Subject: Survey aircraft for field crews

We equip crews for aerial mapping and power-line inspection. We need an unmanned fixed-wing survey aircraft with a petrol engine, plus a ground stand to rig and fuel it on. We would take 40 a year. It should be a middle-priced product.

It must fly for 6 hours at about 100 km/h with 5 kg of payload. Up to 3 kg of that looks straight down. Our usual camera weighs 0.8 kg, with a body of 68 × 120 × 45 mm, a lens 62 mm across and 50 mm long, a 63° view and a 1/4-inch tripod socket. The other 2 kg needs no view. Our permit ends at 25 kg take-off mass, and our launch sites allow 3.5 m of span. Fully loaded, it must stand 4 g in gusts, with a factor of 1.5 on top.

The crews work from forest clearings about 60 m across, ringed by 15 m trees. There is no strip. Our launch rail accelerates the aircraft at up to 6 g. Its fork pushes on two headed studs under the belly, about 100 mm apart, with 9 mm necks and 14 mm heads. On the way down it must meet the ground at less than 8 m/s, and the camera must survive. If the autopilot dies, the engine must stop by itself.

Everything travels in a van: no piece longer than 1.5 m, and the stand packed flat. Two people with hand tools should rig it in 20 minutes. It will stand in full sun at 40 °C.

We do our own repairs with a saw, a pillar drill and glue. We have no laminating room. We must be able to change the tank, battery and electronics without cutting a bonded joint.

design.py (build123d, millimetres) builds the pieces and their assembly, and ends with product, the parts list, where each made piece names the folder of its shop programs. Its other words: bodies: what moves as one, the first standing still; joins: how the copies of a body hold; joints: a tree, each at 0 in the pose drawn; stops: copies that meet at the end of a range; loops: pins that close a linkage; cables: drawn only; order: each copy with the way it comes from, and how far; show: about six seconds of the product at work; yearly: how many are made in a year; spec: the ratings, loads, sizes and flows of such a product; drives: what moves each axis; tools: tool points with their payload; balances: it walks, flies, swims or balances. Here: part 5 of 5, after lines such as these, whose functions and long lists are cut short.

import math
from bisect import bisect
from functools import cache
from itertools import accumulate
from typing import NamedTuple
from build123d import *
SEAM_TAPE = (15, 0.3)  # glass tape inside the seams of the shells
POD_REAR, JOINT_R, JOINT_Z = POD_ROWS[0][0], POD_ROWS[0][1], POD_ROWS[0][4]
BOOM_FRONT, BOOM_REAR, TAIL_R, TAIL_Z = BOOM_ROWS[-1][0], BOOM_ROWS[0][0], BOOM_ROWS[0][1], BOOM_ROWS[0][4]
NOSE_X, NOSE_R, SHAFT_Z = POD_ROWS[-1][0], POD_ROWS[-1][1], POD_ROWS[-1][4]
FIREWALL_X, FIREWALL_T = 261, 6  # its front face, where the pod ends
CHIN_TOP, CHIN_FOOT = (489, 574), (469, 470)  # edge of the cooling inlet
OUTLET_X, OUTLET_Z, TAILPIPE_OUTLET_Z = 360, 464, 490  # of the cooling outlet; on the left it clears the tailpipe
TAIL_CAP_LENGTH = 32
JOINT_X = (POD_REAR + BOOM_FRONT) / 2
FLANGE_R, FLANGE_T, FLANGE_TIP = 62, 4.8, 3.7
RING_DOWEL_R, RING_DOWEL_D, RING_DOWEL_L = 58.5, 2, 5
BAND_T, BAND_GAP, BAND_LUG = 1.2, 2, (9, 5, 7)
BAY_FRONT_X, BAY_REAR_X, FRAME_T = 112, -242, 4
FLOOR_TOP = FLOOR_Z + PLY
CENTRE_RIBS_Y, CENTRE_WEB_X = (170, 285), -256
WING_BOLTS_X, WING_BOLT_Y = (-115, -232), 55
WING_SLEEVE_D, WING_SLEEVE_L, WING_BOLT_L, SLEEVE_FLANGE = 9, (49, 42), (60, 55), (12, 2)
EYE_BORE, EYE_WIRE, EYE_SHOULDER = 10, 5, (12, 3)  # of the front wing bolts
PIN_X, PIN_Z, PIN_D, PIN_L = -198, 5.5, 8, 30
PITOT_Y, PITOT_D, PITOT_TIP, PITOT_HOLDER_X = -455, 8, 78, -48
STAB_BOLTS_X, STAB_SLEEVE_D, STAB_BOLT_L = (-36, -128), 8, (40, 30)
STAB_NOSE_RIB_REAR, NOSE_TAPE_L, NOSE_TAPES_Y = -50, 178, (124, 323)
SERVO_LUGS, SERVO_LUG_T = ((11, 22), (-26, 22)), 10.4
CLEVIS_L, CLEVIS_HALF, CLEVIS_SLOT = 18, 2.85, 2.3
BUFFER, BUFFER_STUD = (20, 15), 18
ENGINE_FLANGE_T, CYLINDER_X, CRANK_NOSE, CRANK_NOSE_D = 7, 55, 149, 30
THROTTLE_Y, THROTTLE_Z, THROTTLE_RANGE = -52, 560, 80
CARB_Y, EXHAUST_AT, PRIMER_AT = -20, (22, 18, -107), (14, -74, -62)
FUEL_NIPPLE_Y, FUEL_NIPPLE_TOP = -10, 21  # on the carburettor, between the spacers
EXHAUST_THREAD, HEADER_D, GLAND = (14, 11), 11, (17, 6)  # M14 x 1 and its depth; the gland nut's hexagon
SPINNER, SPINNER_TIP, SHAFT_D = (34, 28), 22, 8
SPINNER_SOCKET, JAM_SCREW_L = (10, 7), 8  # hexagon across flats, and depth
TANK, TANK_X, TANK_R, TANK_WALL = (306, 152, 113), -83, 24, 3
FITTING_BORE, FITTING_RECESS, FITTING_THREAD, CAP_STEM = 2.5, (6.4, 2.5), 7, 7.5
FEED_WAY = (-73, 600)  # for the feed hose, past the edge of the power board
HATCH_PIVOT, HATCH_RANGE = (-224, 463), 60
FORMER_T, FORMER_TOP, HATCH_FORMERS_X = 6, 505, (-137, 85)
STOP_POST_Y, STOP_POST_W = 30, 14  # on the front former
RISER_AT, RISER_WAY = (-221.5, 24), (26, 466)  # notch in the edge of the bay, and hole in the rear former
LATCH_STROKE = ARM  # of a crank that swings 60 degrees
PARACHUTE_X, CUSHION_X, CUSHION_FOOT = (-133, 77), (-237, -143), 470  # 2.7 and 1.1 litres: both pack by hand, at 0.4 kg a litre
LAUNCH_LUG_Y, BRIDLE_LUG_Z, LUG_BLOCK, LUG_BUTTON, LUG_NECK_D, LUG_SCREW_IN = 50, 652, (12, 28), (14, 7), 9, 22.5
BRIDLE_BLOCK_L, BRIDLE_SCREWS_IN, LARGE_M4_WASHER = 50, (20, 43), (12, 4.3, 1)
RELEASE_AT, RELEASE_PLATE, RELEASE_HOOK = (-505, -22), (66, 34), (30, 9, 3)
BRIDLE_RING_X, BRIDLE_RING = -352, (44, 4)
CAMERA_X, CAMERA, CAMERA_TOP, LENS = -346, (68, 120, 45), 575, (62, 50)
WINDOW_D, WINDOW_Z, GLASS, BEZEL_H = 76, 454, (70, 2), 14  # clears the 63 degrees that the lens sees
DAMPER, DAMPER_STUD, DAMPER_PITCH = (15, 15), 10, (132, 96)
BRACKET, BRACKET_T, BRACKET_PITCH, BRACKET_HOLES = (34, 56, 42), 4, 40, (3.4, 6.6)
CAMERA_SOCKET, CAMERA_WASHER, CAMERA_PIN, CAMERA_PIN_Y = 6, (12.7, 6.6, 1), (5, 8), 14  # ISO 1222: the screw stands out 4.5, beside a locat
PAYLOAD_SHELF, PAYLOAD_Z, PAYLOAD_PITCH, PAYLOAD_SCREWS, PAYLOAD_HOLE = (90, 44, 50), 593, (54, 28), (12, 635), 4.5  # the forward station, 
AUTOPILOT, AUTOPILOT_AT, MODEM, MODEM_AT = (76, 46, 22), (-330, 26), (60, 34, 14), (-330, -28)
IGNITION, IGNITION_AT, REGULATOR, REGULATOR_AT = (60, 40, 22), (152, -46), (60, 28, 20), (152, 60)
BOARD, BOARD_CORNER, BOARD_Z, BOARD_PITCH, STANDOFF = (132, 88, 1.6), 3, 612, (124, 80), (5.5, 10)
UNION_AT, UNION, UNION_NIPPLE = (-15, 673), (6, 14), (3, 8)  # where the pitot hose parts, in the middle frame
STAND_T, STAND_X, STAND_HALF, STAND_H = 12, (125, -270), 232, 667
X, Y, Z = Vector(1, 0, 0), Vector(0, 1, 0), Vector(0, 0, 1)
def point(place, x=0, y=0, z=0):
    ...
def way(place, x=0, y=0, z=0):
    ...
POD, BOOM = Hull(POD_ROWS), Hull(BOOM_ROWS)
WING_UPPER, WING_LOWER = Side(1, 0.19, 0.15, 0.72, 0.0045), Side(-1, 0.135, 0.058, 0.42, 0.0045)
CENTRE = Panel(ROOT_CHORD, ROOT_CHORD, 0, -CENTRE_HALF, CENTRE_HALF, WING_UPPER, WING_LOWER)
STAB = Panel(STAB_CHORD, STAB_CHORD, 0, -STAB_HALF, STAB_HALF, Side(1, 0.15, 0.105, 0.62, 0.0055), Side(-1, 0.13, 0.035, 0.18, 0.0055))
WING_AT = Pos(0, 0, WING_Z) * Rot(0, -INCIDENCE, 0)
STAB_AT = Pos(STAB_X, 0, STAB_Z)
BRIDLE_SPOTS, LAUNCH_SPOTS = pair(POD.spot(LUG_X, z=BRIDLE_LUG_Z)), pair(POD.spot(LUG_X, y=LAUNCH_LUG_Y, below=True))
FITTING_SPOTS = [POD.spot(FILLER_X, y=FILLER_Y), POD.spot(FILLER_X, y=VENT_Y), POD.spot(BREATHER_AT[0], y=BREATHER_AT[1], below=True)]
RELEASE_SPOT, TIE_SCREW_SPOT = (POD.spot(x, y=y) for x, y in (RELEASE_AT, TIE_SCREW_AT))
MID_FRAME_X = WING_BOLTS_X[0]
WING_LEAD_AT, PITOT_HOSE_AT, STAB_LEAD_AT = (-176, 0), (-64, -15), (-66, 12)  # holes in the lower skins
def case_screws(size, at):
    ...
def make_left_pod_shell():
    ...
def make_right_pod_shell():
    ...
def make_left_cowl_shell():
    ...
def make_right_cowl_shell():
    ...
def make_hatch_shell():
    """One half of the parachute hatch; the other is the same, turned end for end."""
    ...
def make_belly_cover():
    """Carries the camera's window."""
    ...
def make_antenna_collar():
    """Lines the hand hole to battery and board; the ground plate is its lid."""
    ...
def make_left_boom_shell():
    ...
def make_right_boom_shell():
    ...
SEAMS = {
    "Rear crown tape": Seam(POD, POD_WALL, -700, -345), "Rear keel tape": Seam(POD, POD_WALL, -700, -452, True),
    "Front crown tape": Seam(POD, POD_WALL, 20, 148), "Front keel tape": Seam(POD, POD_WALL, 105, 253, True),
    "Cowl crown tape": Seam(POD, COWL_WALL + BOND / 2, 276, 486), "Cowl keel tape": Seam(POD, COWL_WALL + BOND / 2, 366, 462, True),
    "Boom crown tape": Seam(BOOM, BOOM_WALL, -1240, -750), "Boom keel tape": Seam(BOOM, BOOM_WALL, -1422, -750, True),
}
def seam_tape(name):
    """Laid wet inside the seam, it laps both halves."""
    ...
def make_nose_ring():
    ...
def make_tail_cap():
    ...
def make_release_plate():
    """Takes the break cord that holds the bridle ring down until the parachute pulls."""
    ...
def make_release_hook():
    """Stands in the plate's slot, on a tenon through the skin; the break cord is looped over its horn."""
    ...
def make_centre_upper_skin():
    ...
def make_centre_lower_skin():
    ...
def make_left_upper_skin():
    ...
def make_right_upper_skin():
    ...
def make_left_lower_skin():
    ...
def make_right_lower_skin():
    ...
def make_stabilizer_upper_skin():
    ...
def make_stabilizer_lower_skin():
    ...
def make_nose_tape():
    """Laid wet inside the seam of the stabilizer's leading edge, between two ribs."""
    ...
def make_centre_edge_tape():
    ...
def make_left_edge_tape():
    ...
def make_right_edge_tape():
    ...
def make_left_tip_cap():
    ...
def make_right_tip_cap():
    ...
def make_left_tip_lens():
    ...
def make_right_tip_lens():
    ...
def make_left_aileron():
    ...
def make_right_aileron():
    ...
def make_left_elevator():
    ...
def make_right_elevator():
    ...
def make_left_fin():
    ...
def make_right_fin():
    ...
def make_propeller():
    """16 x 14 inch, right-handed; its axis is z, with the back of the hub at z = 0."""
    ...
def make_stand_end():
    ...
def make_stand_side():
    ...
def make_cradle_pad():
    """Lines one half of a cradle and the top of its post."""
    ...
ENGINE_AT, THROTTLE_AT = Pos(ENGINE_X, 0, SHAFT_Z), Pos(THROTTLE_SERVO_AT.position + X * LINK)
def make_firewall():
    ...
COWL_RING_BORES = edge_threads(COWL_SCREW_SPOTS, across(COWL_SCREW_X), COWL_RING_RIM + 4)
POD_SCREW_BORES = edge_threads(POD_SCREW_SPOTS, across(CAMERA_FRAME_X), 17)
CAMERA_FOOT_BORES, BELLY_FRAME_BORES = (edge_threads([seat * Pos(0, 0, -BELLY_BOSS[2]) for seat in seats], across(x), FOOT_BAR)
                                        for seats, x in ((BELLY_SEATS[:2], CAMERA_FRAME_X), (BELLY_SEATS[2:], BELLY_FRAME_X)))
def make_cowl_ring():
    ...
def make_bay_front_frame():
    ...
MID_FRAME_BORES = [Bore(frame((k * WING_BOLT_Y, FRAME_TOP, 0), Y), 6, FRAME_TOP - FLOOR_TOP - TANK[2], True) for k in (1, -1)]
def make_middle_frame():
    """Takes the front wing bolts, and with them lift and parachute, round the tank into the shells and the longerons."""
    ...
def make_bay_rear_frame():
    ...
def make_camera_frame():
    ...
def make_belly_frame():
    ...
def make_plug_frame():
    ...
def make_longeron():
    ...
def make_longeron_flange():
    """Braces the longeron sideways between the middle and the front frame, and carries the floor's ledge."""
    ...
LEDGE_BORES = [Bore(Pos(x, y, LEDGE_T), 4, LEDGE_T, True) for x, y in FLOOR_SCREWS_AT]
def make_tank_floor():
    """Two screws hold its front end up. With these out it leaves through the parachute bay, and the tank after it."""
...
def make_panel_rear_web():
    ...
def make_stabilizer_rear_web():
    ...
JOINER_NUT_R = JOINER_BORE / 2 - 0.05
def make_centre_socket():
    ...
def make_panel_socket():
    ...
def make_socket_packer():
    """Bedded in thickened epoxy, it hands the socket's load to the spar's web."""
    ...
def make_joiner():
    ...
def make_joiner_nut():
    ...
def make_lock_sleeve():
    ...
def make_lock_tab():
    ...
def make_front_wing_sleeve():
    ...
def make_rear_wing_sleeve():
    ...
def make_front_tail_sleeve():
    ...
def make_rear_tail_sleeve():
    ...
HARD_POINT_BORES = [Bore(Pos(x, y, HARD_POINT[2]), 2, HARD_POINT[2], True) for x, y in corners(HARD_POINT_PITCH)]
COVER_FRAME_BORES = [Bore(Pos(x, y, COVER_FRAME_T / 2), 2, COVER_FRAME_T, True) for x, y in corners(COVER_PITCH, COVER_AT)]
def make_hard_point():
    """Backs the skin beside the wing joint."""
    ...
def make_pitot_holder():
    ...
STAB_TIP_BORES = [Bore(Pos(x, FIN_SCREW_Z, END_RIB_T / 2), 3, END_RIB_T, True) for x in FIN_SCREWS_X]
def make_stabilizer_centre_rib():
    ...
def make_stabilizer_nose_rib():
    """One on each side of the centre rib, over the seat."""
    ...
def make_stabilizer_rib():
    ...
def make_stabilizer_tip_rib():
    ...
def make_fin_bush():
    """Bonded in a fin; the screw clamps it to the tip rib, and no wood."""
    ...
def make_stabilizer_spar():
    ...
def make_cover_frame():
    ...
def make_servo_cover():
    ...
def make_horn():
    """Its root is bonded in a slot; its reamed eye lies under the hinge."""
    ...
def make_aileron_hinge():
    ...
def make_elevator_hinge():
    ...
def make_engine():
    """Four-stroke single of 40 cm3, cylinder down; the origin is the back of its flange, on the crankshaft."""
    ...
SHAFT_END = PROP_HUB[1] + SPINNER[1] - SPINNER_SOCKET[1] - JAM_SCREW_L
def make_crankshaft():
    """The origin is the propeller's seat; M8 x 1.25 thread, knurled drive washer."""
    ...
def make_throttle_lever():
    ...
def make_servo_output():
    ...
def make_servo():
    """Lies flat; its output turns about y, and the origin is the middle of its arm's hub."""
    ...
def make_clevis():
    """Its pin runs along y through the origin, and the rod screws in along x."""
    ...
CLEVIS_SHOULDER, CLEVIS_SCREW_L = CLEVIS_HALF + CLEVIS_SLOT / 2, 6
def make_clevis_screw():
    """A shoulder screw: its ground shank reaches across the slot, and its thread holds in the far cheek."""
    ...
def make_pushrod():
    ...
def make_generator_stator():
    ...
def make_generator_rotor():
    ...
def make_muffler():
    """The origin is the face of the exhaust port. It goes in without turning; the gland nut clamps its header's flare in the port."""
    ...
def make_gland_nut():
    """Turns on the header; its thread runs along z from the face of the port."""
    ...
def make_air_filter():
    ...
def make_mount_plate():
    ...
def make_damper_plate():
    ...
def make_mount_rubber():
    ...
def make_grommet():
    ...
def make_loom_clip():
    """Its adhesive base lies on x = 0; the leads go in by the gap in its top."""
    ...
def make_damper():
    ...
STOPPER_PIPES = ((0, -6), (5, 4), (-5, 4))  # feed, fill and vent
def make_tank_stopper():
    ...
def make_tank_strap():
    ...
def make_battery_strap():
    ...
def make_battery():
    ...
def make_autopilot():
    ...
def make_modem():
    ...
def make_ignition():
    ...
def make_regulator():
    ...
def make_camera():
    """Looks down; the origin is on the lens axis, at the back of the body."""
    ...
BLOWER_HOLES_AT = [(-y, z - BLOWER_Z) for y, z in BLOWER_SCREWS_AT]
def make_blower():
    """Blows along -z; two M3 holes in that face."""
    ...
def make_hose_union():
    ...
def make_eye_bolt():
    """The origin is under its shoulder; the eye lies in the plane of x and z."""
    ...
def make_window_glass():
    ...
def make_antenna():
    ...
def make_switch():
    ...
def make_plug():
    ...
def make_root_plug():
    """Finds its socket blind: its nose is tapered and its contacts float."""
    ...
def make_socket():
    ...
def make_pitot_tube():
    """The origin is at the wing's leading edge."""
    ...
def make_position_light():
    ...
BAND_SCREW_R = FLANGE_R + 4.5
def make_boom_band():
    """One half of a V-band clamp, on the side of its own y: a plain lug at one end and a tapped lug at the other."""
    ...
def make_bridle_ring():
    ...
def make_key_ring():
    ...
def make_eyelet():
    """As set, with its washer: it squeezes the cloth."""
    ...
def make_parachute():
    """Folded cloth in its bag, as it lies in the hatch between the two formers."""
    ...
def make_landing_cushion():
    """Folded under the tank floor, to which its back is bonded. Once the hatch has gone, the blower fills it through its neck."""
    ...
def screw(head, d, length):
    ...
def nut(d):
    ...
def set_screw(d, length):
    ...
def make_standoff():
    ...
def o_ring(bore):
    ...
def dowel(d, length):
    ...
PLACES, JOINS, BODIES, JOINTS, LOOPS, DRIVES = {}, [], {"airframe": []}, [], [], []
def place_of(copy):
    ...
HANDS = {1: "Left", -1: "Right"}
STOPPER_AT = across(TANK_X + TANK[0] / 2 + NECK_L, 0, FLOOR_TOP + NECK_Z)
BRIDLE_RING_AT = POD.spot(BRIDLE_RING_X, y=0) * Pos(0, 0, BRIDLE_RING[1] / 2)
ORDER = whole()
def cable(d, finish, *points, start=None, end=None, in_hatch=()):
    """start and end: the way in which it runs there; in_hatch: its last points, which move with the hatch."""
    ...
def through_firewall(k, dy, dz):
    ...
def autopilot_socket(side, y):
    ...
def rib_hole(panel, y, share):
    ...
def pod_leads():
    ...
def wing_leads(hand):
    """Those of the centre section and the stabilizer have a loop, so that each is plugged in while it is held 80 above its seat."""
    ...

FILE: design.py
def hoses():
    """Feed, fill, vent, crankcase breather, and the pitot hose on each side of its union. 

    The tank's three each have a loop, so that they are fitted while its nose hangs in the parachute bay."""
    feed, fill, vent = (point(STOPPER_AT, *pipe, 11) for pipe in STOPPER_PIPES)
    nipples = [point(spot, z=FITTING_END) for spot in FITTING_SPOTS]
    pitot = [(PITOT_HOLDER_X - 10, PITOT_Y, 0), (-72, PITOT_Y + 8, 1), (-73, PITOT_Y + 40, 4), *(rib_hole(CENTRE, -y, HOSE_SHARE) for y in (*CENTRE_RIBS_Y[::-1], WING_BOLT_Y + 10, WING_BOLT_Y - 10)),
             (PITOT_HOSE_AT[0] + 2, PITOT_HOSE_AT[1] - 6, 0), (*PITOT_HOSE_AT, -16)]
    loop = [(104, 10, 613), (108, 24, 613), (101, 50, 613), (92, 69, 619), (87, 70, 636), (90, 52, 646), (94, 33, 648)]
    union = lambda end: (MID_FRAME_X + end * (UNION[1] / 2 + UNION_NIPPLE[1]), *UNION_AT)
    return [
        cable(5, "yellow rubber", feed, (105, 3, 599), (109, 10, 586), (98, 8, 573), (90, -10, 572), (87, -36, 582), (86, -58, 594), (96, -71, 599), (BAY_FRONT_X + 4, *FEED_WAY), (170, -73, 602), (230, -64, 603), *through_firewall(1, 0, 3),
              (296, -56, 606), (322, -32, 608), (338, -14, 599), (THROTTLE_AT.position.X, FUEL_NIPPLE_Y, THROTTLE_Z + FUEL_NIPPLE_TOP), start=X, end=-Z),
        *(cable(5, "yellow rubber", pipe, *((x, k * y, z) for x, y, z in loop), nipple + (0, k * 5, -13), nipple, start=X, end=way(spot, z=1))
          for pipe, nipple, spot, k in zip((fill, vent), nipples, FITTING_SPOTS, HANDS)),
        cable(4, "black rubber", point(ENGINE_AT, 22, -28, 0), (368, -44, 608), (340, -58, 600), (296, -64, 595), *through_firewall(1, 0, -3)[::-1], (243, -65, 589), (241, -66, 568), (242, -66, 545),
              (236, -60, 520), (222, -48, 497), (202, -40, 487), (176, -36, 489), nipples[2], start=-Y, end=way(FITTING_SPOTS[2], z=1)),
        cable(4, "clear", *(point(WING_AT, *p) for p in pitot), (-56, -6, 674), (-38, 12, 668), (-18, 4, 667), (-16, -22, 667), (-42, -36, 667), (-76, -20, 671), union(1), start=-X, end=-X),
        cable(4, "clear", union(-1), (-150, -15, 667), (-185, -15, 667), (-218, -15, 678), (-246, -15, 678), (-266, -12, 662), (-268, 6, 618), autopilot_socket(1, -10), start=-X, end=-X),
    ]


def cords():
    """The bridle, the break cord, the riser that runs round the tail to the parachute, and the bag's lanyard.

    With the ring 520 above the centre of mass, the nose legs of 600 and the slings of 390 all draw; stowed, each sling lies in a loop."""
    over_wing = lambda x, y, lift=2: point(WING_AT, x, y, CENTRE.z(WING_UPPER, x, y) + lift)
    over = lambda hull, x, y, lift: point(hull.spot(x, y=y), z=lift)
    ring = lambda angle: point(BRIDLE_RING_AT * Rot(0, 0, angle), BRIDLE_RING[0] / 2)
    swage = lambda a, b, start: cable(5, "aluminium", *(a + (b - a).normalized() * run for run in (start, start + 12)))
    bridle = []
    for n, k in enumerate(HANDS, 1):
        button, eye = point(BRIDLE_SPOTS[n - 1], -LUG_NECK_D / 2, 0, 2.5), point(place_of(f"Front wing bolt-{n}"), EYE_BORE / 2 + EYE_WIRE, 0, EYE_SHOULDER[1] + (EYE_BORE + EYE_WIRE) / 2)
        leg = [button, over(POD, 210, 68 * k, 4), over(POD, 170, 62 * k, 4), over(POD, 90, 48 * k, 12),
               *(over_wing(x, y * k, 3) for x, y in ((-30, 30), (-90, 14), (-180, 6), (-270, 4), (-318, 4))), ring(14 * k)]
        sling = [eye, *(over_wing(x, y * k, lift) for x, y, lift in ((-80, 55, 8), (-45, 52, 5), (-34, 42, 4), (-46, 32, 3), (-90, 24, 3), (-180, 14, 3), (-270, 11, 3), (-318, 11, 3))), ring(36 * k)]
        bridle += [cable(2, "stainless steel", *leg), cable(2, "stainless steel", *sling), swage(*leg[:2], 10), swage(*sling[:2], 8), swage(*sling[-3:-5:-1], 6 + 7 * n)]
    under = lambda hull, x, y=4: point(hull.spot(x, y=y, below=True), z=7)
    tip, splice = BOOM_REAR - TAIL_CAP_LENGTH, [over(POD, x, y, 5) for x, y in ((-388, 2), (-445, 6), (-470, 8), (-478, 8.5))]
    riser = cable(4, "#d8d2bc fabric", ring(180), *splice, over(POD, -600, 14, 3), over(POD, -715, 22, 7), over(BOOM, -800, 16, 4), over(BOOM, -920, 14, 3), over(BOOM, -1060, 14, 3), over(BOOM, -1180, 14, 4),
                  *(point(STAB_AT, x, 14, STAB.z(STAB.upper, x, 14) + 3) for x in (-14, -50, -110, -170)), (tip + 4, 6, TAIL_Z + 21), (tip - 4, 2, TAIL_Z), (tip + 8, 2, TAIL_Z - 24),
                  under(BOOM, -1380), under(BOOM, -1050), (JOINT_X, 16, JOINT_Z - FLANGE_R - 8), under(POD, -560), under(POD, -470, 22), under(POD, -400, 44), under(POD, CAMERA_X, 50),
                  under(POD, -305, 36), (STAND_X[1], 12, 444), (-240, 18, 444), (RISER_AT[0] - 3, RISER_AT[1], 449), (*RISER_AT, 458),
                  in_hatch=[(x, *RISER_WAY) for x in (-208, -180, HATCH_FORMERS_X[0] - FORMER_T, PARACHUTE_X[0])])
    break_cord = cable(1.5, "black fabric", ring(205), over(POD, -430, -16, 2), over(POD, RELEASE_AT[0] + 36, RELEASE_AT[1] + 3, 3), point(RELEASE_SPOT, 0, RELEASE_HOOK[2] / 2 + 1, 4.5))
    lanyard = cable(2, "#d8d2bc fabric", in_hatch=[(HATCH_FORMERS_X[1] - FORMER_T / 2, -STOP_POST_Y, FORMER_TOP), (PARACHUTE_X[1] + 3, -27, FORMER_TOP + 4), (PARACHUTE_X[1] + 2.5, -16, FORMER_TOP + 11), (PARACHUTE_X[1], -8, FORMER_TOP + 14)])
    return [*bridle, riser, cable(9, "black rubber", *splice[:2]), cable(8, "black rubber", *splice[2:]), break_cord, lanyard]


if __name__ == "__main__":
    assembly = Compound(children=[
        *[at * make_stand_end() for at in PLACES["Stand end"]],  # Stand end
        *[at * make_stand_side() for at in PLACES["Stand side"]],  # Stand side
        *[at * make_cradle_pad() for at in PLACES["Cradle pad"]],  # Cradle pad
        *[at * make_stand_button() for at in PLACES["Stand button"]],  # Stand button
        *[at * screw("tapping", 3.5, 13) for at in PLACES["Button screw"]],  # Button screw
        *[at * make_tank_floor() for at in PLACES["Tank floor"]],  # Tank floor
        *[at * make_floor_bearer() for at in PLACES["Floor bearer"]],  # Floor bearer
        *[at * make_floor_ledge() for at in PLACES["Floor ledge"]],  # Floor ledge
        *[at * make_battery_floor() for at in PLACES["Battery floor"]],  # Battery floor
        *[at * make_bay_front_frame() for at in PLACES["Bay front frame"]],  # Bay front frame
        *[at * make_middle_frame() for at in PLACES["Middle frame"]],  # Middle frame
        *[at * make_bay_rear_frame() for at in PLACES["Bay rear frame"]],  # Bay rear frame
        *[at * make_firewall() for at in PLACES["Firewall"]],  # Firewall
        *[at * make_camera_frame() for at in PLACES["Camera frame"]],  # Camera frame
        *[at * make_longeron() for at in PLACES["Longeron"]],  # Longeron
        *[at * make_longeron_flange() for at in PLACES["Longeron flange"]],  # Longeron flange
        *[at * make_loom_clip() for at in PLACES["Loom clip"]],  # Loom clip
        *[at * make_rear_shelf() for at in PLACES["Rear shelf"]],  # Rear shelf
        *[at * make_damper() for at in PLACES["Damper"]],  # Damper
        *[at * make_damper_plate() for at in PLACES["Damper plate"]],  # Damper plate
        *[at * nut(4) for at in PLACES["M4 nut"]],  # M4 nut
        *[at * make_blower() for at in PLACES["Blower"]],  # Blower
        *[at * make_hose_union() for at in PLACES["Hose union"]],  # Hose union
        *[at * make_standoff() for at in PLACES["Standoff"]],  # Standoff
        *[at * screw("pan", 3, 8) for at in PLACES["M3 x 8 screw"]],  # M3 x 8 screw
        *[at * make_power_board() for at in PLACES["Power board"]],  # Power board
        *[at * screw("cap", 3, 6) for at in PLACES["Board screw"]],  # Board screw
        *[at * make_fuel_tank() for at in PLACES["Fuel tank"]],  # Fuel tank
        *[at * make_tank_stopper() for at in PLACES["Tank stopper"]],  # Tank stopper
        *[at * make_tank_stop() for at in PLACES["Tank stop"]],  # Tank stop
        *[at * make_landing_cushion() for at in PLACES["Landing cushion"]],  # Landing cushion
        *[at * make_tank_strap() for at in PLACES["Tank strap"]],  # Tank strap
        *[at * make_battery() for at in PLACES["Battery"]],  # Battery
        *[at * make_battery_strap() for at in PLACES["Battery strap"]],  # Battery strap
        *[at * make_hinge_fork() for at in PLACES["Hinge fork"]],  # Hinge fork
        *[at * screw("cap", 3, 12) for at in PLACES["M3 x 12 screw"]],  # M3 x 12 screw
        *[at * screw("cap", 4, 20) for at in PLACES["M4 x 20 screw"]],  # M4 x 20 screw
        *[at * make_socket() for at in PLACES["Socket"]],  # Socket
        *[at * make_wing_beam() for at in PLACES["Wing beam"]],  # Wing beam
        *[at * tube(*LARGE_M4_WASHER) for at in PLACES["Large M4 washer"]],  # Large M4 washer
        *[at * make_equipment_tray() for at in PLACES["Equipment tray"]],  # Equipment tray
        *[at * make_camera_bracket() for at in PLACES["Camera bracket"]],  # Camera bracket
        *[at * screw("pan", 3, 10) for at in PLACES["M3 x 10 screw"]],  # M3 x 10 screw

        *[at * nut(3) for at in PLACES["M3 nut"]],  # M3 nut
        *[at * make_camera() for at in PLACES["Camera"]],  # Camera
        *[at * screw("cap", 6.35, 9.5) for at in PLACES["Camera screw"]],  # Camera screw
        *[at * tube(*CAMERA_WASHER) for at in PLACES["Camera washer"]],  # Camera washer
        *[at * dowel(*CAMERA_PIN) for at in PLACES["Camera pin"]],  # Camera pin
        *[at * screw("pan", 3, 16) for at in PLACES["M3 x 16 screw"]],  # M3 x 16 screw
        *[at * make_autopilot() for at in PLACES["Autopilot"]],  # Autopilot
        *[at * make_modem() for at in PLACES["Modem"]],  # Modem
        *[at * make_latch_bush() for at in PLACES["Latch bush"]],  # Latch bush
        *[at * make_latch_shelf() for at in PLACES["Latch shelf"]],  # Latch shelf
        *[at * make_latch_pin() for at in PLACES["Latch pin"]],  # Latch pin
        *[at * make_servo() for at in PLACES["Servo"]],  # Servo
        *[at * make_servo_output() for at in PLACES["Servo output"]],  # Servo output
        *[at * screw("pan", 2, 8) for at in PLACES["Servo screw"]],  # Servo screw
        *[at * make_clevis() for at in PLACES["Clevis"]],  # Clevis
        *[at * make_pushrod() for at in PLACES["Pushrod"]],  # Pushrod
        *[at * nut(2) for at in PLACES["M2 nut"]],  # M2 nut
        *[at * make_clevis_screw() for at in PLACES["Clevis screw"]],  # Clevis screw
        *[at * make_ignition() for at in PLACES["Ignition"]],  # Ignition
        *[at * make_regulator() for at in PLACES["Regulator"]],  # Regulator
        *[at * make_hatch_shell() for at in PLACES["Hatch shell"]],  # Hatch shell
        *[at * make_hatch_rear_former() for at in PLACES["Hatch rear former"]],  # Hatch rear former
        *[at * make_hatch_front_former() for at in PLACES["Hatch front former"]],  # Hatch front former
        *[at * make_hatch_keel() for at in PLACES["Hatch keel"]],  # Hatch keel
        *[at * make_parachute() for at in PLACES["Parachute"]],  # Parachute
        *[at * make_cowl_ring() for at in PLACES["Cowl ring"]],  # Cowl ring
        *[at * make_grommet() for at in PLACES["Grommet"]],  # Grommet
        *[at * make_lug_block() for at in PLACES["Lug block"]],  # Lug block
        *[at * make_bridle_block() for at in PLACES["Bridle block"]],  # Bridle block
        *[at * make_payload_shelf() for at in PLACES["Payload shelf"]],  # Payload shelf
        *[at * screw("cap", 4, 16) for at in PLACES["M4 x 16 screw"]],  # M4 x 16 screw
        *[at * make_mount_plate() for at in PLACES["Mount plate"]],  # Mount plate
        *[at * make_mount_rubber() for at in PLACES["Mount rubber"]],  # Mount rubber
        *[at * tube(18, 6.4, 1.6) for at in PLACES["Large washer"]],  # Large washer
        *[at * nut(6) for at in PLACES["M6 nut"]],  # M6 nut
        *[at * make_left_pod_shell() for at in PLACES["Left pod shell"]],  # Left pod shell
        *[at * make_right_pod_shell() for at in PLACES["Right pod shell"]],  # Right pod shell
        *[at * seam_tape("Rear crown tape") for at in PLACES["Rear crown tape"]],  # Rear crown tape
        *[at * seam_tape("Rear keel tape") for at in PLACES["Rear keel tape"]],  # Rear keel tape
        *[at * seam_tape("Front crown tape") for at in PLACES["Front crown tape"]],  # Front crown tape
        *[at * seam_tape("Front keel tape") for at in PLACES["Front keel tape"]],  # Front keel tape
        *[at * seam_tape("Cowl crown tape") for at in PLACES["Cowl crown tape"]],  # Cowl crown tape
        *[at * seam_tape("Cowl keel tape") for at in PLACES["Cowl keel tape"]],  # Cowl keel tape
        *[at * seam_tape("Boom crown tape") for at in PLACES["Boom crown tape"]],  # Boom crown tape
        *[at * seam_tape("Boom keel tape") for at in PLACES["Boom keel tape"]],  # Boom keel tape
        *[at * make_plug_frame() for at in PLACES["Plug frame"]],  # Plug frame
        *[at * make_pod_ring() for at in PLACES["Pod ring"]],  # Pod ring
        *[at * dowel(RING_DOWEL_D, RING_DOWEL_L) for at in PLACES["Ring dowel"]],  # Ring dowel
        *[at * make_fuel_fitting() for at in PLACES["Fuel fitting"]],  # Fuel fitting
        *[at * make_filler_cap() for at in PLACES["Filler cap"]],  # Filler cap
        *[at * make_vent_plug() for at in PLACES["Vent plug"]],  # Vent plug
        *[at * o_ring(6) for at in PLACES["Cap seal"]],  # Cap seal
        *[at * make_antenna_collar() for at in PLACES["Antenna collar"]],  # Antenna collar
        *[at * make_belly_frame() for at in PLACES["Belly frame"]],  # Belly frame
        *[at * make_belly_cover() for at in PLACES["Belly cover"]],  # Belly cover
        *[at * make_ground_plate() for at in PLACES["Ground plate"]],  # Ground plate
        *[at * make_antenna() for at in PLACES["Antenna"]],  # Antenna
        *[at * make_window_bezel() for at in PLACES["Window bezel"]],  # Window bezel
        *[at * make_window_glass() for at in PLACES["Window glass"]],  # Window glass
        *[at * make_release_plate() for at in PLACES["Release plate"]],  # Release plate
        *[at * make_release_hook() for at in PLACES["Release hook"]],  # Release hook
        *[at * make_switch() for at in PLACES["Master switch"]],  # Master switch
        *[at * make_lug_button() for at in PLACES["Lug button"]],  # Lug button
        *[at * screw("button", 5, 20) for at in PLACES["M5 x 20 screw"]],  # M5 x 20 screw
        *[at * screw("pan", 3, 12) for at in PLACES["Belly screw"]],  # Belly screw
        *[at * make_engine() for at in PLACES["Engine"]],  # Engine
        *[at * make_crankshaft() for at in PLACES["Crankshaft"]],  # Crankshaft
        *[at * make_throttle_lever() for at in PLACES["Throttle lever"]],  # Throttle lever
        *[at * make_generator_stator() for at in PLACES["Generator stator"]],  # Generator stator
        *[at * make_generator_rotor() for at in PLACES["Generator rotor"]],  # Generator rotor
        *[at * make_muffler() for at in PLACES["Muffler"]],  # Muffler
        *[at * make_gland_nut() for at in PLACES["Gland nut"]],  # Gland nut
        *[at * make_air_filter() for at in PLACES["Air filter"]],  # Air filter
        *[at * make_engine_plate() for at in PLACES["Engine plate"]],  # Engine plate
        *[at * make_heat_shield() for at in PLACES["Heat shield"]],  # Heat shield
        *[at * make_engine_spacer() for at in PLACES["Engine spacer"]],  # Engine spacer
        *[at * screw("cap", 5, 80) for at in PLACES["Engine bolt"]],  # Engine bolt
        *[at * make_left_cowl_shell() for at in PLACES["Left cowl shell"]],  # Left cowl shell
        *[at * make_right_cowl_shell() for at in PLACES["Right cowl shell"]],  # Right cowl shell
        *[at * make_nose_ring() for at in PLACES["Nose ring"]],  # Nose ring
        *[at * make_propeller() for at in PLACES["Propeller"]],  # Propeller
        *[at * make_spinner_nut() for at in PLACES["Spinner nut"]],  # Spinner nut
        *[at * make_blanking_plug() for at in PLACES["Blanking plug"]],  # Blanking plug
        *[at * set_screw(SHAFT_D, JAM_SCREW_L) for at in PLACES["Jam screw"]],  # Jam screw
        *[at * o_ring(6.5) for at in PLACES["Plug ring"]],  # Plug ring
        *[at * make_cowl_catch() for at in PLACES["Cowl catch"]],  # Cowl catch
        *[at * make_plug() for at in PLACES["Plug"]],  # Plug
        *[at * make_root_plug() for at in PLACES["Root plug"]],  # Root plug
        *[at * make_boom_band() for at in PLACES["Boom band"]],  # Boom band
        *[at * make_centre_lower_skin() for at in PLACES["Centre lower skin"]],  # Centre lower skin
        *[at * make_centre_upper_skin() for at in PLACES["Centre upper skin"]],  # Centre upper skin
        *[at * make_centre_edge_tape() for at in PLACES["Centre edge tape"]],  # Centre edge tape
        *[at * make_centre_spar_web() for at in PLACES["Centre spar web"]],  # Centre spar web
        *[at * make_centre_doubler() for at in PLACES["Centre doubler"]],  # Centre doubler
        *[at * make_centre_spar_cap() for at in PLACES["Centre spar cap"]],  # Centre spar cap
        *[at * make_centre_rear_web() for at in PLACES["Centre rear web"]],  # Centre rear web
        *[at * make_bolt_rib() for at in PLACES["Bolt rib"]],  # Bolt rib
        *[at * make_centre_rib() for at in PLACES["Centre rib"]],  # Centre rib
        *[at * make_centre_root_rib() for at in PLACES["Centre root rib"]],  # Centre root rib
        *[at * make_centre_socket() for at in PLACES["Centre socket"]],  # Centre socket
        *[at * make_socket_packer() for at in PLACES["Socket packer"]],  # Socket packer
        *[at * make_lock_sleeve() for at in PLACES["Lock sleeve"]],  # Lock sleeve
        *[at * make_pitot_holder() for at in PLACES["Pitot holder"]],  # Pitot holder
        *[at * make_pitot_tube() for at in PLACES["Pitot tube"]],  # Pitot tube
        *[at * make_pitot_cap() for at in PLACES["Pitot cap"]],  # Pitot cap
        *[at * o_ring(PITOT_D) for at in PLACES["Pitot cap ring"]],  # Pitot cap ring
        *[at * make_front_wing_sleeve() for at in PLACES["Front wing sleeve"]],  # Front wing sleeve
        *[at * make_rear_wing_sleeve() for at in PLACES["Rear wing sleeve"]],  # Rear wing sleeve
        *[at * make_hard_point() for at in PLACES["Hard point"]],  # Hard point
        *[at * screw("pan", 2, 5) for at in PLACES["Cover screw"]],  # Cover screw
        *[at * make_eye_bolt() for at in PLACES["Front wing bolt"]],  # Front wing bolt
        *[at * screw("button", 6, WING_BOLT_L[1]) for at in PLACES["Rear wing bolt"]],  # Rear wing bolt
        *[at * make_left_lower_skin() for at in PLACES["Left lower skin"]],  # Left lower skin
        *[at * make_left_upper_skin() for at in PLACES["Left upper skin"]],  # Left upper skin
        *[at * make_left_edge_tape() for at in PLACES["Left edge tape"]],  # Left edge tape
        *[at * make_left_tip_cap() for at in PLACES["Left tip cap"]],  # Left tip cap
        *[at * make_left_tip_lens() for at in PLACES["Left tip lens"]],  # Left tip lens
        *[at * make_tip_seal() for at in PLACES["Tip seal"]],  # Tip seal
        *[at * screw("pan", 3, 12) for at in PLACES["Tip screw"]],  # Tip screw
        *[at * make_panel_spar_web() for at in PLACES["Panel spar web"]],  # Panel spar web
        *[at * make_panel_doubler() for at in PLACES["Panel doubler"]],  # Panel doubler
        *[at * make_panel_spar_cap() for at in PLACES["Panel spar cap"]],  # Panel spar cap
        *[at * make_panel_rear_web() for at in PLACES["Panel rear web"]],  # Panel rear web
        *[at * make_socket_rib() for at in PLACES["Socket rib"]],  # Socket rib
        *[at * make_servo_rib() for at in PLACES["Servo rib"]],  # Servo rib
        *[at * make_middle_rib() for at in PLACES["Middle rib"]],  # Middle rib
        *[at * make_outer_rib() for at in PLACES["Outer rib"]],  # Outer rib
        *[at * make_panel_root_rib() for at in PLACES["Panel root rib"]],  # Panel root rib
        *[at * make_tip_rib() for at in PLACES["Tip rib"]],  # Tip rib
        *[at * make_panel_socket() for at in PLACES["Panel socket"]],  # Panel socket
        *[at * make_joiner() for at in PLACES["Joiner"]],  # Joiner
        *[at * make_joiner_nut() for at in PLACES["Joiner nut"]],  # Joiner nut
        *[at * dowel(PIN_D, PIN_L) for at in PLACES["Incidence pin"]],  # Incidence pin
        *[at * make_position_light() for at in PLACES["Position light"]],  # Position light
        *[at * make_left_aileron() for at in PLACES["Left aileron"]],  # Left aileron
        *[at * make_horn() for at in PLACES["Horn"]],  # Horn
        *[at * make_aileron_hinge() for at in PLACES["Aileron hinge"]],  # Aileron hinge
        *[at * make_cover_frame() for at in PLACES["Cover frame"]],  # Cover frame
        *[at * make_servo_cover() for at in PLACES["Servo cover"]],  # Servo cover
        *[at * make_lock_tab() for at in PLACES["Lock tab"]],  # Lock tab
        *[at * make_right_lower_skin() for at in PLACES["Right lower skin"]],  # Right lower skin
        *[at * make_right_upper_skin() for at in PLACES["Right upper skin"]],  # Right upper skin
        *[at * make_right_edge_tape() for at in PLACES["Right edge tape"]],  # Right edge tape
        *[at * make_right_tip_cap() for at in PLACES["Right tip cap"]],  # Right tip cap
        *[at * make_right_tip_lens() for at in PLACES["Right tip lens"]],  # Right tip lens
        *[at * make_right_aileron() for at in PLACES["Right aileron"]],  # Right aileron
        *[at * make_left_boom_shell() for at in PLACES["Left boom shell"]],  # Left boom shell
        *[at * make_right_boom_shell() for at in PLACES["Right boom shell"]],  # Right boom shell
        *[at * make_boom_ring() for at in PLACES["Boom ring"]],  # Boom ring
        *[at * make_boom_former() for at in PLACES["Boom former"]],  # Boom former
        *[at * make_front_tail_former() for at in PLACES["Front tail former"]],  # Front tail former
        *[at * make_rear_tail_former() for at in PLACES["Rear tail former"]],  # Rear tail former
        *[at * make_tail_beam() for at in PLACES["Tail beam"]],  # Tail beam
        *[at * make_tail_cap() for at in PLACES["Tail cap"]],  # Tail cap
        *[at * make_stabilizer_lower_skin() for at in PLACES["Stabilizer lower skin"]],  # Stabilizer lower skin
        *[at * make_stabilizer_upper_skin() for at in PLACES["Stabilizer upper skin"]],  # Stabilizer upper skin
        *[at * make_stabilizer_spar() for at in PLACES["Stabilizer spar"]],  # Stabilizer spar
        *[at * make_stabilizer_centre_rib() for at in PLACES["Stabilizer centre rib"]],  # Stabilizer centre rib
        *[at * make_stabilizer_nose_rib() for at in PLACES["Stabilizer nose rib"]],  # Stabilizer nose rib
        *[at * make_nose_tape() for at in PLACES["Nose tape"]],  # Nose tape
        *[at * make_stabilizer_rib() for at in PLACES["Stabilizer rib"]],  # Stabilizer rib
        *[at * make_stabilizer_tip_rib() for at in PLACES["Stabilizer tip rib"]],  # Stabilizer tip rib
        *[at * make_stabilizer_rear_web() for at in PLACES["Stabilizer rear web"]],  # Stabilizer rear web
        *[at * make_front_tail_sleeve() for at in PLACES["Front tail sleeve"]],  # Front tail sleeve
        *[at * make_rear_tail_sleeve() for at in PLACES["Rear tail sleeve"]],  # Rear tail sleeve
        *[at * make_left_elevator() for at in PLACES["Left elevator"]],  # Left elevator
        *[at * make_elevator_hinge() for at in PLACES["Elevator hinge"]],  # Elevator hinge
        *[at * make_right_elevator() for at in PLACES["Right elevator"]],  # Right elevator
        *[at * make_left_fin() for at in PLACES["Left fin"]],  # Left fin
        *[at * make_fin_bush() for at in PLACES["Fin bush"]],  # Fin bush
        *[at * screw("button", 3, 12) for at in PLACES["Fin screw"]],  # Fin screw
        *[at * make_right_fin() for at in PLACES["Right fin"]],  # Right fin
        *[at * screw("button", 5, STAB_BOLT_L[0]) for at in PLACES["Front tail bolt"]],  # Front tail bolt
        *[at * screw("button", 5, STAB_BOLT_L[1]) for at in PLACES["Rear tail bolt"]],  # Rear tail bolt
        *[at * make_bridle_ring() for at in PLACES["Bridle ring"]],  # Bridle ring
        *[at * make_key_ring() for at in PLACES["Key ring"]],  # Key ring
        *[at * make_streamer() for at in PLACES["Streamer"]],  # Streamer
        *[at * make_eyelet() for at in PLACES["Eyelet"]],  # Eyelet
        *[at * make_short_streamer() for at in PLACES["Short streamer"]],  # Short streamer
    ])


def made(material, finish, *names, **more):
    return {name: {"folder": name.lower().replace(" ", "_"), "material": material, "finish": finish, **more} for name in names}


def both_hands(*names):
    return [f"{side} {name}" for name in names for side in HANDS.values()]


def bought(name, finish, material, grams, **more):
    return {"bought": name, "finish": finish, "material": material, "grams": grams, **more}


def thread(d, pitch, start, end, male=False):
    return {"male": male, "d": d, "pitch": pitch, "from": Vector(start), "to": Vector(end)}


def tapped(bores, start=0, end=None):
    pitch = {2: 0.4, 3: 0.5, 4: 0.7, 5: 0.8, 6: 1}
    return [thread(bore.d, pitch[bore.d], point(bore.place, z=-start), point(bore.place, z=-(end or bore.depth))) for bore in bores if bore.tapped]


def equipment(name, size, finish, grams):
    return bought(name, finish, "aluminium 6061-T6", grams, threads=[thread(3, 0.5, (x, y, 0), (x, y, 7)) for x, y in case_screws(size, (0, 0))])


ORANGE, ALUMINIUM = "#f0500f paint", "aluminium 6061-T6"
ENGINE = "four-stroke petrol aero motor 40 cm3, 2.5 kW, with carburettor and Hall sensor"
WING_SERVO = "thin wing servo 30 x 35 x 10, 6 V, 2.4 A at stall, steel gears, 1.1 N m stall, 0.10 s for 60 degrees"
MOUNT = "rubber shock mount 20 x 15 with two M6 studs"
DAMPER_MOUNT = "soft bonded shock mount 15 x 15 with two M4 studs, 500 N in shear"
MUFFLER = "muffler with header M14 x 1 for a 40 cm3 four-stroke"
CAP_THREAD = [thread(6, 1, (0, 0, -1.5), (0, 0, -CAP_STEM), True)]

product = {
    "name": "Fixed-wing survey aircraft on its stand",
    "yearly": 40,
    "pieces": {
        **made("ASA", ORANGE, *both_hands("pod shell", "cowl shell", "boom shell", "upper skin", "lower skin"), "Hatch shell", "Centre upper skin", "Centre lower skin",
               "Stabilizer upper skin", "Stabilizer lower skin"),
        **made("ASA", "white plastic", "Centre edge tape", *both_hands("edge tape")),
        **made("cedar", ORANGE, *both_hands("aileron", "elevator", "fin")),
        **made("resin", ORANGE, "Tail cap", "Belly cover", "Antenna collar"),
        **made("resin", "#c8c8c4 plastic", "Release plate", *both_hands("tip cap")),
        **made("resin", "clear", *both_hands("tip lens")),
        **made("plywood", "birch", "Firewall", "Bay front frame", "Bay rear frame", "Plug frame", "Tank floor", "Floor bearer", "Battery floor",
               "Centre doubler", "Panel doubler", "Stabilizer nose rib", "Rear shelf", "Hatch front former", "Hatch rear former", "Boom former", "Front tail former", "Rear tail former",
               "Bolt rib", "Centre rib", "Centre root rib", "Centre spar web", "Centre rear web", "Pitot holder",
               "Panel root rib", "Socket rib", "Servo rib", "Middle rib", "Outer rib", "Panel spar web", "Panel rear web",
               "Stabilizer centre rib", "Stabilizer rib", "Stabilizer rear web"),
        **made("plywood", "black paint", "Stand end", "Stand side"),
        **made("spruce", "spruce", "Longeron", "Longeron flange", "Tank stop", "Socket packer"),
        **made("phenolic laminate", "#b9b25a plastic", "Ground plate", "Equipment tray", "Horn"),
        **made("phenolic laminate", "#b9b25a plastic", "Stabilizer tip rib", threads=tapped(STAB_TIP_BORES)),
        **made("phenolic laminate", "#b9b25a plastic", "Tip rib", threads=tapped(TIP_RIB_BORES)),
        **made("phenolic laminate", "#b9b25a plastic", "Hard point", threads=tapped(HARD_POINT_BORES)),
        **made("phenolic laminate", "#b9b25a plastic", "Cover frame", threads=tapped(COVER_FRAME_BORES)),
        **made("phenolic laminate", "#b9b25a plastic", "Cowl ring", threads=tapped(COWL_RING_BORES, 2, 10)),
        **made("phenolic laminate", "#b9b25a plastic", "Camera frame", threads=tapped(POD_SCREW_BORES, 2, 10) + tapped(CAMERA_FOOT_BORES)),
        **made("phenolic laminate", "#b9b25a plastic", "Belly frame", threads=tapped(BELLY_FRAME_BORES)),
        **made("phenolic laminate", "#b9b25a plastic", "Floor ledge", threads=tapped(LEDGE_BORES)),
        **made("phenolic laminate", ORANGE, "Servo cover"),
        **made("phenolic laminate", "black plastic", "Stand button", "Cowl catch", "Release hook"),
        **made("PET", "#f0500f plastic", "Aileron hinge", "Elevator hinge", flexible=True),
        **made("fabric", "#c0142c fabric", "Streamer", "Short streamer"),
        **made("foam", "black foam", "Cradle pad"),
        **made("rubber NBR", "black rubber", "Tip seal"),
        **made("HDPE", "white plastic", "Fuel tank"),
        **made("brass C360", "brass", "Latch bush"),
        **made("acetal (POM)", "#d8281e plastic", "Pitot cap"),
        **made("PTFE", "#d8281e plastic", "Blanking plug"),
        **made("acetal (POM)", "#d8281e plastic", "Vent plug", threads=CAP_THREAD),
        **made("stainless steel 304", "stainless steel", "Latch pin", "Lug button", "Lock tab"),
        **made("aluminium 5052-H32", "aluminium", "Camera bracket", "Latch shelf"),
        **made("aluminium 5052-H32", "aluminium", "Payload shelf", threads=tapped(PAYLOAD_BORES)),
        **made("aluminium 5052-H32", "black paint", "Heat shield"),  # its underside stays bright
        **made("aluminium 7075-T6", "aluminium", "Centre spar cap", "Panel spar cap", "Joiner", "Hatch keel", "Stabilizer spar",
               "Front wing sleeve", "Rear wing sleeve", "Front tail sleeve", "Rear tail sleeve"),
        **made(ALUMINIUM, "aluminium", "Joiner nut", threads=[thread(5, 0.8, (0, JOINER_NUT_R - 0.5, 0), (0, 0.5 - JOINER_NUT_R, 0))]),
        **made(ALUMINIUM, ORANGE, "Nose ring"),
        **made(ALUMINIUM, "aluminium", "Pod ring", "Boom ring", "Engine plate", "Engine spacer", "Centre socket", "Panel socket", "Lock sleeve", "Window bezel", "Fin bush"),
        **made(ALUMINIUM, "aluminium", "Middle frame", threads=tapped(MID_FRAME_BORES)),
        **made(ALUMINIUM, "aluminium", "Wing beam", threads=tapped(WING_BEAM_BORES)),
        **made(ALUMINIUM, "aluminium", "Tail beam", threads=tapped(TAIL_BEAM_BORES)),
        **made(ALUMINIUM, "aluminium", "Lug block", threads=tapped(LUG_BLOCK_BORES)),
        **made(ALUMINIUM, "aluminium", "Bridle block", threads=tapped(BRIDLE_BLOCK_BORES)),
        **made(ALUMINIUM, "aluminium", "Hinge fork", threads=tapped(FORK_BORES)),
        **made(ALUMINIUM, "aluminium", "Spinner nut", threads=[thread(SHAFT_D, 1.25, (0, 0, 0), (0, 0, SPINNER[1] - SPINNER_SOCKET[1]))]),
        **made(ALUMINIUM, "aluminium", "Fuel fitting", threads=[thread(6, 1, (0, 0, FITTING_TOP - FITTING_RECESS[1]), (0, 0, 1.5 - FITTING_THREAD))]),
        **made(ALUMINIUM, "aluminium", "Filler cap", threads=CAP_THREAD),
        **made("FR4", "green", "Power board"),
        "Engine": bought(ENGINE, "dark grey paint", "aluminium A356", 1160, threads=[
            *(thread(5, 0.8, (0, y, z - SHAFT_Z), (ENGINE_FLANGE_T, y, z - SHAFT_Z)) for y, z in ENGINE_BOLTS_AT), thread(EXHAUST_THREAD[0], 1, EXHAUST_AT, Vector(EXHAUST_AT) + X * EXHAUST_THREAD[1])]),
        "Crankshaft": bought(ENGINE, "steel", "alloy steel 42CrMo4", 94, threads=[thread(SHAFT_D, 1.25, (0, 0, 12), (0, 0, SHAFT_END), True)]),
        "Throttle lever": bought(ENGINE, "steel", "stainless steel 304", 5),
        "Muffler": bought(MUFFLER, "stainless steel", "stainless steel 304", 85),
        "Gland nut": bought(MUFFLER, "stainless steel", "stainless steel 304", 12, threads=[thread(EXHAUST_THREAD[0], 1, (0, 0, 0), (0, 0, EXHAUST_THREAD[1] - 1), True)]),
        "Air filter": bought("clamp-on foam air filter 20 mm", "#3c6428 foam", "foam", 8),
        "Generator stator": bought("frameless outrunner generator 58 mm, 100 W, three phases", "copper", "electrical steel M270-35A", 100),
        "Generator rotor": bought("drum 58 x 28 with samarium-cobalt magnets, for a frameless outrunner generator", "black paint", "mild steel S235", 120),
        "Propeller": bought("carbon propeller 16 x 14 inch", "#77726a plastic", "PA6-GF30", 95),
        "Mount plate": bought(MOUNT, "zinc steel", "mild steel S235", 8.6, threads=[thread(6, 1, (0, 0, 0), (0, 0, -BUFFER_STUD), True)]),
        "Mount rubber": bought(MOUNT, "black rubber", "rubber NR", 3.9),
        "Servo": bought(WING_SERVO, "black plastic", ALUMINIUM, 26, threads=[thread(2, 0.4, (x, y, -SERVO_LUG_T / 2), (x, y, SERVO_LUG_T / 2)) for x, y in SERVO_LUGS]),
        "Servo output": bought(WING_SERVO, "steel", "stainless steel 304", 3),
        "Clevis": bought("aluminium clevis M2 with a screwed pin", "aluminium", ALUMINIUM, 0.8,
                         threads=[thread(2, 0.4, (9, 0, 0), (CLEVIS_L, 0, 0)), thread(2, 0.4, (0, CLEVIS_SLOT / 2, 0), (0, CLEVIS_HALF, 0))]),
        "Clevis screw": bought("socket shoulder screw 12.9, hardened and ground shoulder 2 x 4, thread M2", "blackened steel", "alloy steel 42CrMo4", 0.3,
                               threads=[thread(2, 0.4, (0, 0, -CLEVIS_SHOULDER), (0, 0, -CLEVIS_SCREW_L), True)]),
        "Battery": bought("lithium polymer pack 4S 14.8 V 10 Ah with protection board and thermistor", "#2a5fb0 plastic", "PVC", 800),
        "Autopilot": equipment("autopilot 5 V 3 W with inertial, pitot and static sensors and satellite receiver", AUTOPILOT, "black paint", 95),
        "Modem": equipment("telemetry radio modem 5 V 4 W with built-in aerial", MODEM, "aluminium", 45),
        "Ignition": equipment("shielded capacitor-discharge ignition 6 V 4 W", IGNITION, "aluminium", 110),
        "Regulator": equipment("rectifier and charge regulator 16.4 V 100 W, blocks reverse current, cooled through its base", REGULATOR, "black paint", 60),
        "Camera": bought("mapping camera 5 V 5 W with 35 mm lens", "black plastic", "PC", 800,
                         threads=[thread(6.35, 1.27, (-CAMERA[0] / 2, 0, -CAMERA[2] / 2), (CAMERA_SOCKET - CAMERA[0] / 2, 0, -CAMERA[2] / 2))]),
        "Camera screw": bought("socket cap screw 1/4-20 UNC x 3/8", "stainless steel", "stainless steel 304", 5, threads=[thread(6.35, 1.27, (0, 0, 0), (0, 0, -9.5), True)]),
        "Camera washer": bought("washer 1/4 inch, 12.7 x 1", "stainless steel", "stainless steel 304", 0.7),
        "Window glass": bought("optical window 70 x 2", "clear", "glass", 19),
        "Antenna": bought("active satellite navigation antenna 66 mm, adhesive base", "white plastic", "ASA", 75),
        "Master switch": bought("sealed twin rocker switch, 24 V 16 A each, rim 42 x 28 with a seal under it, snaps into a wall of 1.5, push-on terminals", "black plastic", "PA6", 20),
        "Plug": bought("keyed six-pin plug 10 A", "#3c8c3c plastic", "PA6", 3),
        "Root plug": bought("blind-mate six-pin plug 10 A with floating contacts", "#3c8c3c plastic", "PA6", 3),
        "Socket": bought("keyed six-pin socket 10 A", "#3c8c3c plastic", "PA6", 3),
        "Position light": bought("LED lamp 5 mm with built-in resistor, 6 V 20 mA, and push-on sockets for its legs", "clear", "PC", 0.3),
        "Pitot tube": bought("pitot tube 8 x 136 with hose nipple", "aluminium", ALUMINIUM, 14),
        "Hose union": bought("straight hose union 3 mm, brass", "brass", "brass C360", 3.5),
        "Boom band": bought("two-piece V-band clamp 124 mm", "stainless steel", "stainless steel 304", 28,
                            threads=[thread(3, 0.5, (-BAND_SCREW_R, BAND_GAP / 2, 0), (-BAND_SCREW_R, BAND_GAP / 2 + BAND_LUG[1], 0))]),
        "Bridle ring": bought("welded ring 40 x 4", "stainless steel", "stainless steel 304", 14),
        "Front wing bolt": bought("shouldered eye bolt M6 x 60, eye 10, stainless A4", "stainless steel", "stainless steel 316", 23,
                                  threads=[thread(6, 1, (0, 0, 24 - WING_BOLT_L[0]), (0, 0, -WING_BOLT_L[0]), True)]),
        "Key ring": bought("wire key ring 24 x 1.4", "stainless steel", "stainless spring steel 301", 0.9),
        "Eyelet": bought("flat brass eyelet 5 mm for webbing", "brass", "brass C260", 0.3),
        "Parachute": bought("recovery parachute 9 m2 for 22 kg, packed in its bag", "#c0142c fabric", "fabric", 1100),
        "Landing cushion": bought("inflatable landing cushion 40 litres, packed, with a non-return flap in its neck", "#303030 fabric", "fabric", 450),
        "Blower": bought("high-pressure fan 40 x 28, 6 V 12 W, 10 litres a second", "black plastic", "PBT-GF30", 50,
                         threads=[thread(3, 0.5, (x, y, 0), (x, y, 7)) for x, y in BLOWER_HOLES_AT]),
        **{name: bought(f"glass tape 15 x {length}, laid in epoxy", "#d8d2bc plastic", "FR4", round(length * SEAM_TAPE[0] * SEAM_TAPE[1] * 0.0018, 1))
           for name, length in {"Nose tape": NOSE_TAPE_L, **{name: seam.front - seam.rear for name, seam in SEAMS.items()}}.items()},
        "Tank stopper": bought("expanding petrol-proof tank stopper 24 mm with three brass pipes, hose clips, clunk and filter", "black rubber", "rubber NBR", 25),
        "Tank strap": bought("hook-and-loop strap 20 x 600", "black fabric", "fabric", 9, flexible=True),
        "Battery strap": bought("hook-and-loop strap 20 x 300", "black fabric", "fabric", 5, flexible=True),
        "Loom clip": bought("self-adhesive nylon cable clip for a bundle of 9 x 12", "black plastic", "PA6", 0.6),
        "Grommet": bought("rubber grommet 14 in 18, for a wall of 6", "black rubber", "rubber NBR", 1.5),
        "Damper plate": bought(DAMPER_MOUNT, "zinc steel", "mild steel S235", 3.5, threads=[thread(4, 0.7, (0, 0, 0), (0, 0, -DAMPER_STUD), True)]),
        "Damper": bought(DAMPER_MOUNT, "black rubber", "rubber NR", 2.2),
        "Large washer": bought("large or penny washer ISO7093 M6, 18 x 1.6, zinc steel", "zinc steel", "mild steel S235", 2.8),
        "Large M4 washer": bought("large or penny washer ISO7093 M4, 12 x 1, zinc steel", "zinc steel", "mild steel S235", 0.8),
        "Standoff": bought("hexagon standoff M3 x 10, female-female, 5.5 across flats, brass", "brass", "brass C360", 1.76,
                           threads=[thread(3, 0.5, (0, 0, z), (0, 0, STANDOFF[1] / 2)) for z in (0, STANDOFF[1])]),
        # Every machine screw without a nylon nut has a nylon locking patch; those of the engine are set with thread locker
        **{name: {"bought": size} for name, size in {
            "Pushrod": "ROD M2x35", "Servo screw": "ISO7045 M2x8", "Cover screw": "ISO7045 M2x5", "Belly screw": "ISO7045 M3x12", "Tip screw": "ISO7045 M3x12",
            "Button screw": "TAPPING 3.5x13", "M3 x 8 screw": "ISO7045 M3x8", "M3 x 10 screw": "ISO7045 M3x10", "Board screw": "ISO4762 M3x6", "M3 x 12 screw": "ISO4762 M3x12",
            "M3 x 16 screw": "ISO7045 M3x16", "M4 nut": "ISO10511 M4", "Camera pin": "ISO2338 5x8",
            "Fin screw": "ISO7380 M3x12", "M4 x 16 screw": "ISO4762 M4x16", "M4 x 20 screw": "ISO4762 M4x20", "M5 x 20 screw": "ISO7380 M5x20",
            "Front tail bolt": "ISO7380 M5x40", "Rear tail bolt": "ISO7380 M5x30", "Rear wing bolt": "ISO7380 M6x55", "Engine bolt": "ISO4762 M5x80",
            "M2 nut": "ISO4032 M2", "M3 nut": "ISO10511 M3", "M6 nut": "ISO7040 M6", "Incidence pin": "ISO2338 8x30", "Ring dowel": "ISO2338 2x5",
            "Jam screw": "ISO4026 M8x8", "Cap seal": "ORING 6x1.5", "Pitot cap ring": "ORING 8x1.5", "Plug ring": "ORING 6.5x1.5"}.items()},
    },
    "bodies": BODIES,
    "joins": JOINS,
    "joints": JOINTS,
    "loops": LOOPS,
    "stops": [{"joint": "hatch", "at": 0, "between": ["Hatch front former-1", "Tank floor-1"]},
              {"joint": "hatch", "at": HATCH_RANGE, "between": ["Hatch keel-1", "Hinge fork-1"]}],
    "drives": DRIVES,
    # The payload of 5 kg has two stations, one on each side of the wing. The centre of mass lies at 34% of the mean chord with the camera alone,
    # and at 32% with both stations full; a full tank brings it 2% forward
    "tools": [{"on": "Equipment tray-1", "at": [CAMERA_X, 0, WINDOW_Z], "payload_kg": 3},
              {"on": "Payload shelf-1", "at": [FIREWALL_X - FIREWALL_T - PAYLOAD_SHELF[0] / 2, 0, PAYLOAD_Z + BRACKET_T], "payload_kg": 2}],
    "balances": True,

    # Supply rails, all on the power board, behind its 15 A fuse and the master switch (lead "switch"). Each has its own fuse and converter:
    #   14.8 V, 10 A: battery (lead "battery"); the generator charges it with up to 6 A through its regulator and an 8 A fuse (lead "charge")
    #   5 V, 3 A, avionics: autopilot (lead "autopilot"), and through it modem, camera and antenna
    #   6 V, 5 A, wing: two aileron servos, 2.4 A each at stall, and both position lights (lead "wing")
    #   6 V, 5 A, tail: two elevator servos (lead "tail")
    #   6 V, 5 A, engine: throttle servo (lead "throttle") and ignition, 0.7 A (lead "ignition")
    #   6 V, 5 A, recovery: latch servo (lead "latch") and the cushion's blower, 2 A, switched by the autopilot or the watchdog (lead "blower")
    # The autopilot's pulses reach each servo by that servo's lead. The ignition has power only while its own rocker is on (lead "arming")
    # and the board's watchdog sees the autopilot's run signal change; a dead or hung autopilot or a broken wire stops the engine.
    # In flight the watchdog then also works latch and blower; it is fed by the recovery converter. No two leads have the same plug.
    # The Hall sensor times the ignition, which reports the speed; the pitot hose ends at the autopilot's pressure sensor.
    "cables": [*pod_leads(), *wing_leads(1), *wing_leads(-1), *hoses(), *cords()],
    "order": ORDER,
    "show": [
        {"move": {"left aileron": -15, "right aileron": 20, "left elevator": -20, "right elevator": -20}, "seconds": 0.9},
        {"move": {"left aileron": 20, "right aileron": -15, "left elevator": 20, "right elevator": 20}, "seconds": 0.9},
        {"move": {"left aileron": 0, "right aileron": 0, "left elevator": 0, "right elevator": 0, "throttle": THROTTLE_RANGE, "propeller": 720}, "seconds": 1},
        {"move": {"propeller": 2520}, "seconds": 1.2, "steady": True},
        {"move": {"throttle": 0, "propeller": 2880}, "seconds": 0.8},
        {"move": {"latch": LATCH_STROKE}, "seconds": 0.4},
        {"move": {"hatch": HATCH_RANGE}, "seconds": 1},
    ],
    "spec": {"grams": 17900, "size": [2020, 3110, 930], "volts": 14.8,
             "flows": [{"of": "petrol", "bar": 0.1, "in": Vector(TANK_X, 0, FLOOR_TOP + TANK[2] / 2), "out": point(STOPPER_AT, *STOPPER_PIPES[0], 10), "bore": 2},
                       {"of": "air", "bar": 0.005, "in": Vector(CHIN_FOOT[0] - 8, 0, 510), "out": Vector(OUTLET_X - 60, -20, OUTLET_Z + 6), "bore": 20}]},
}
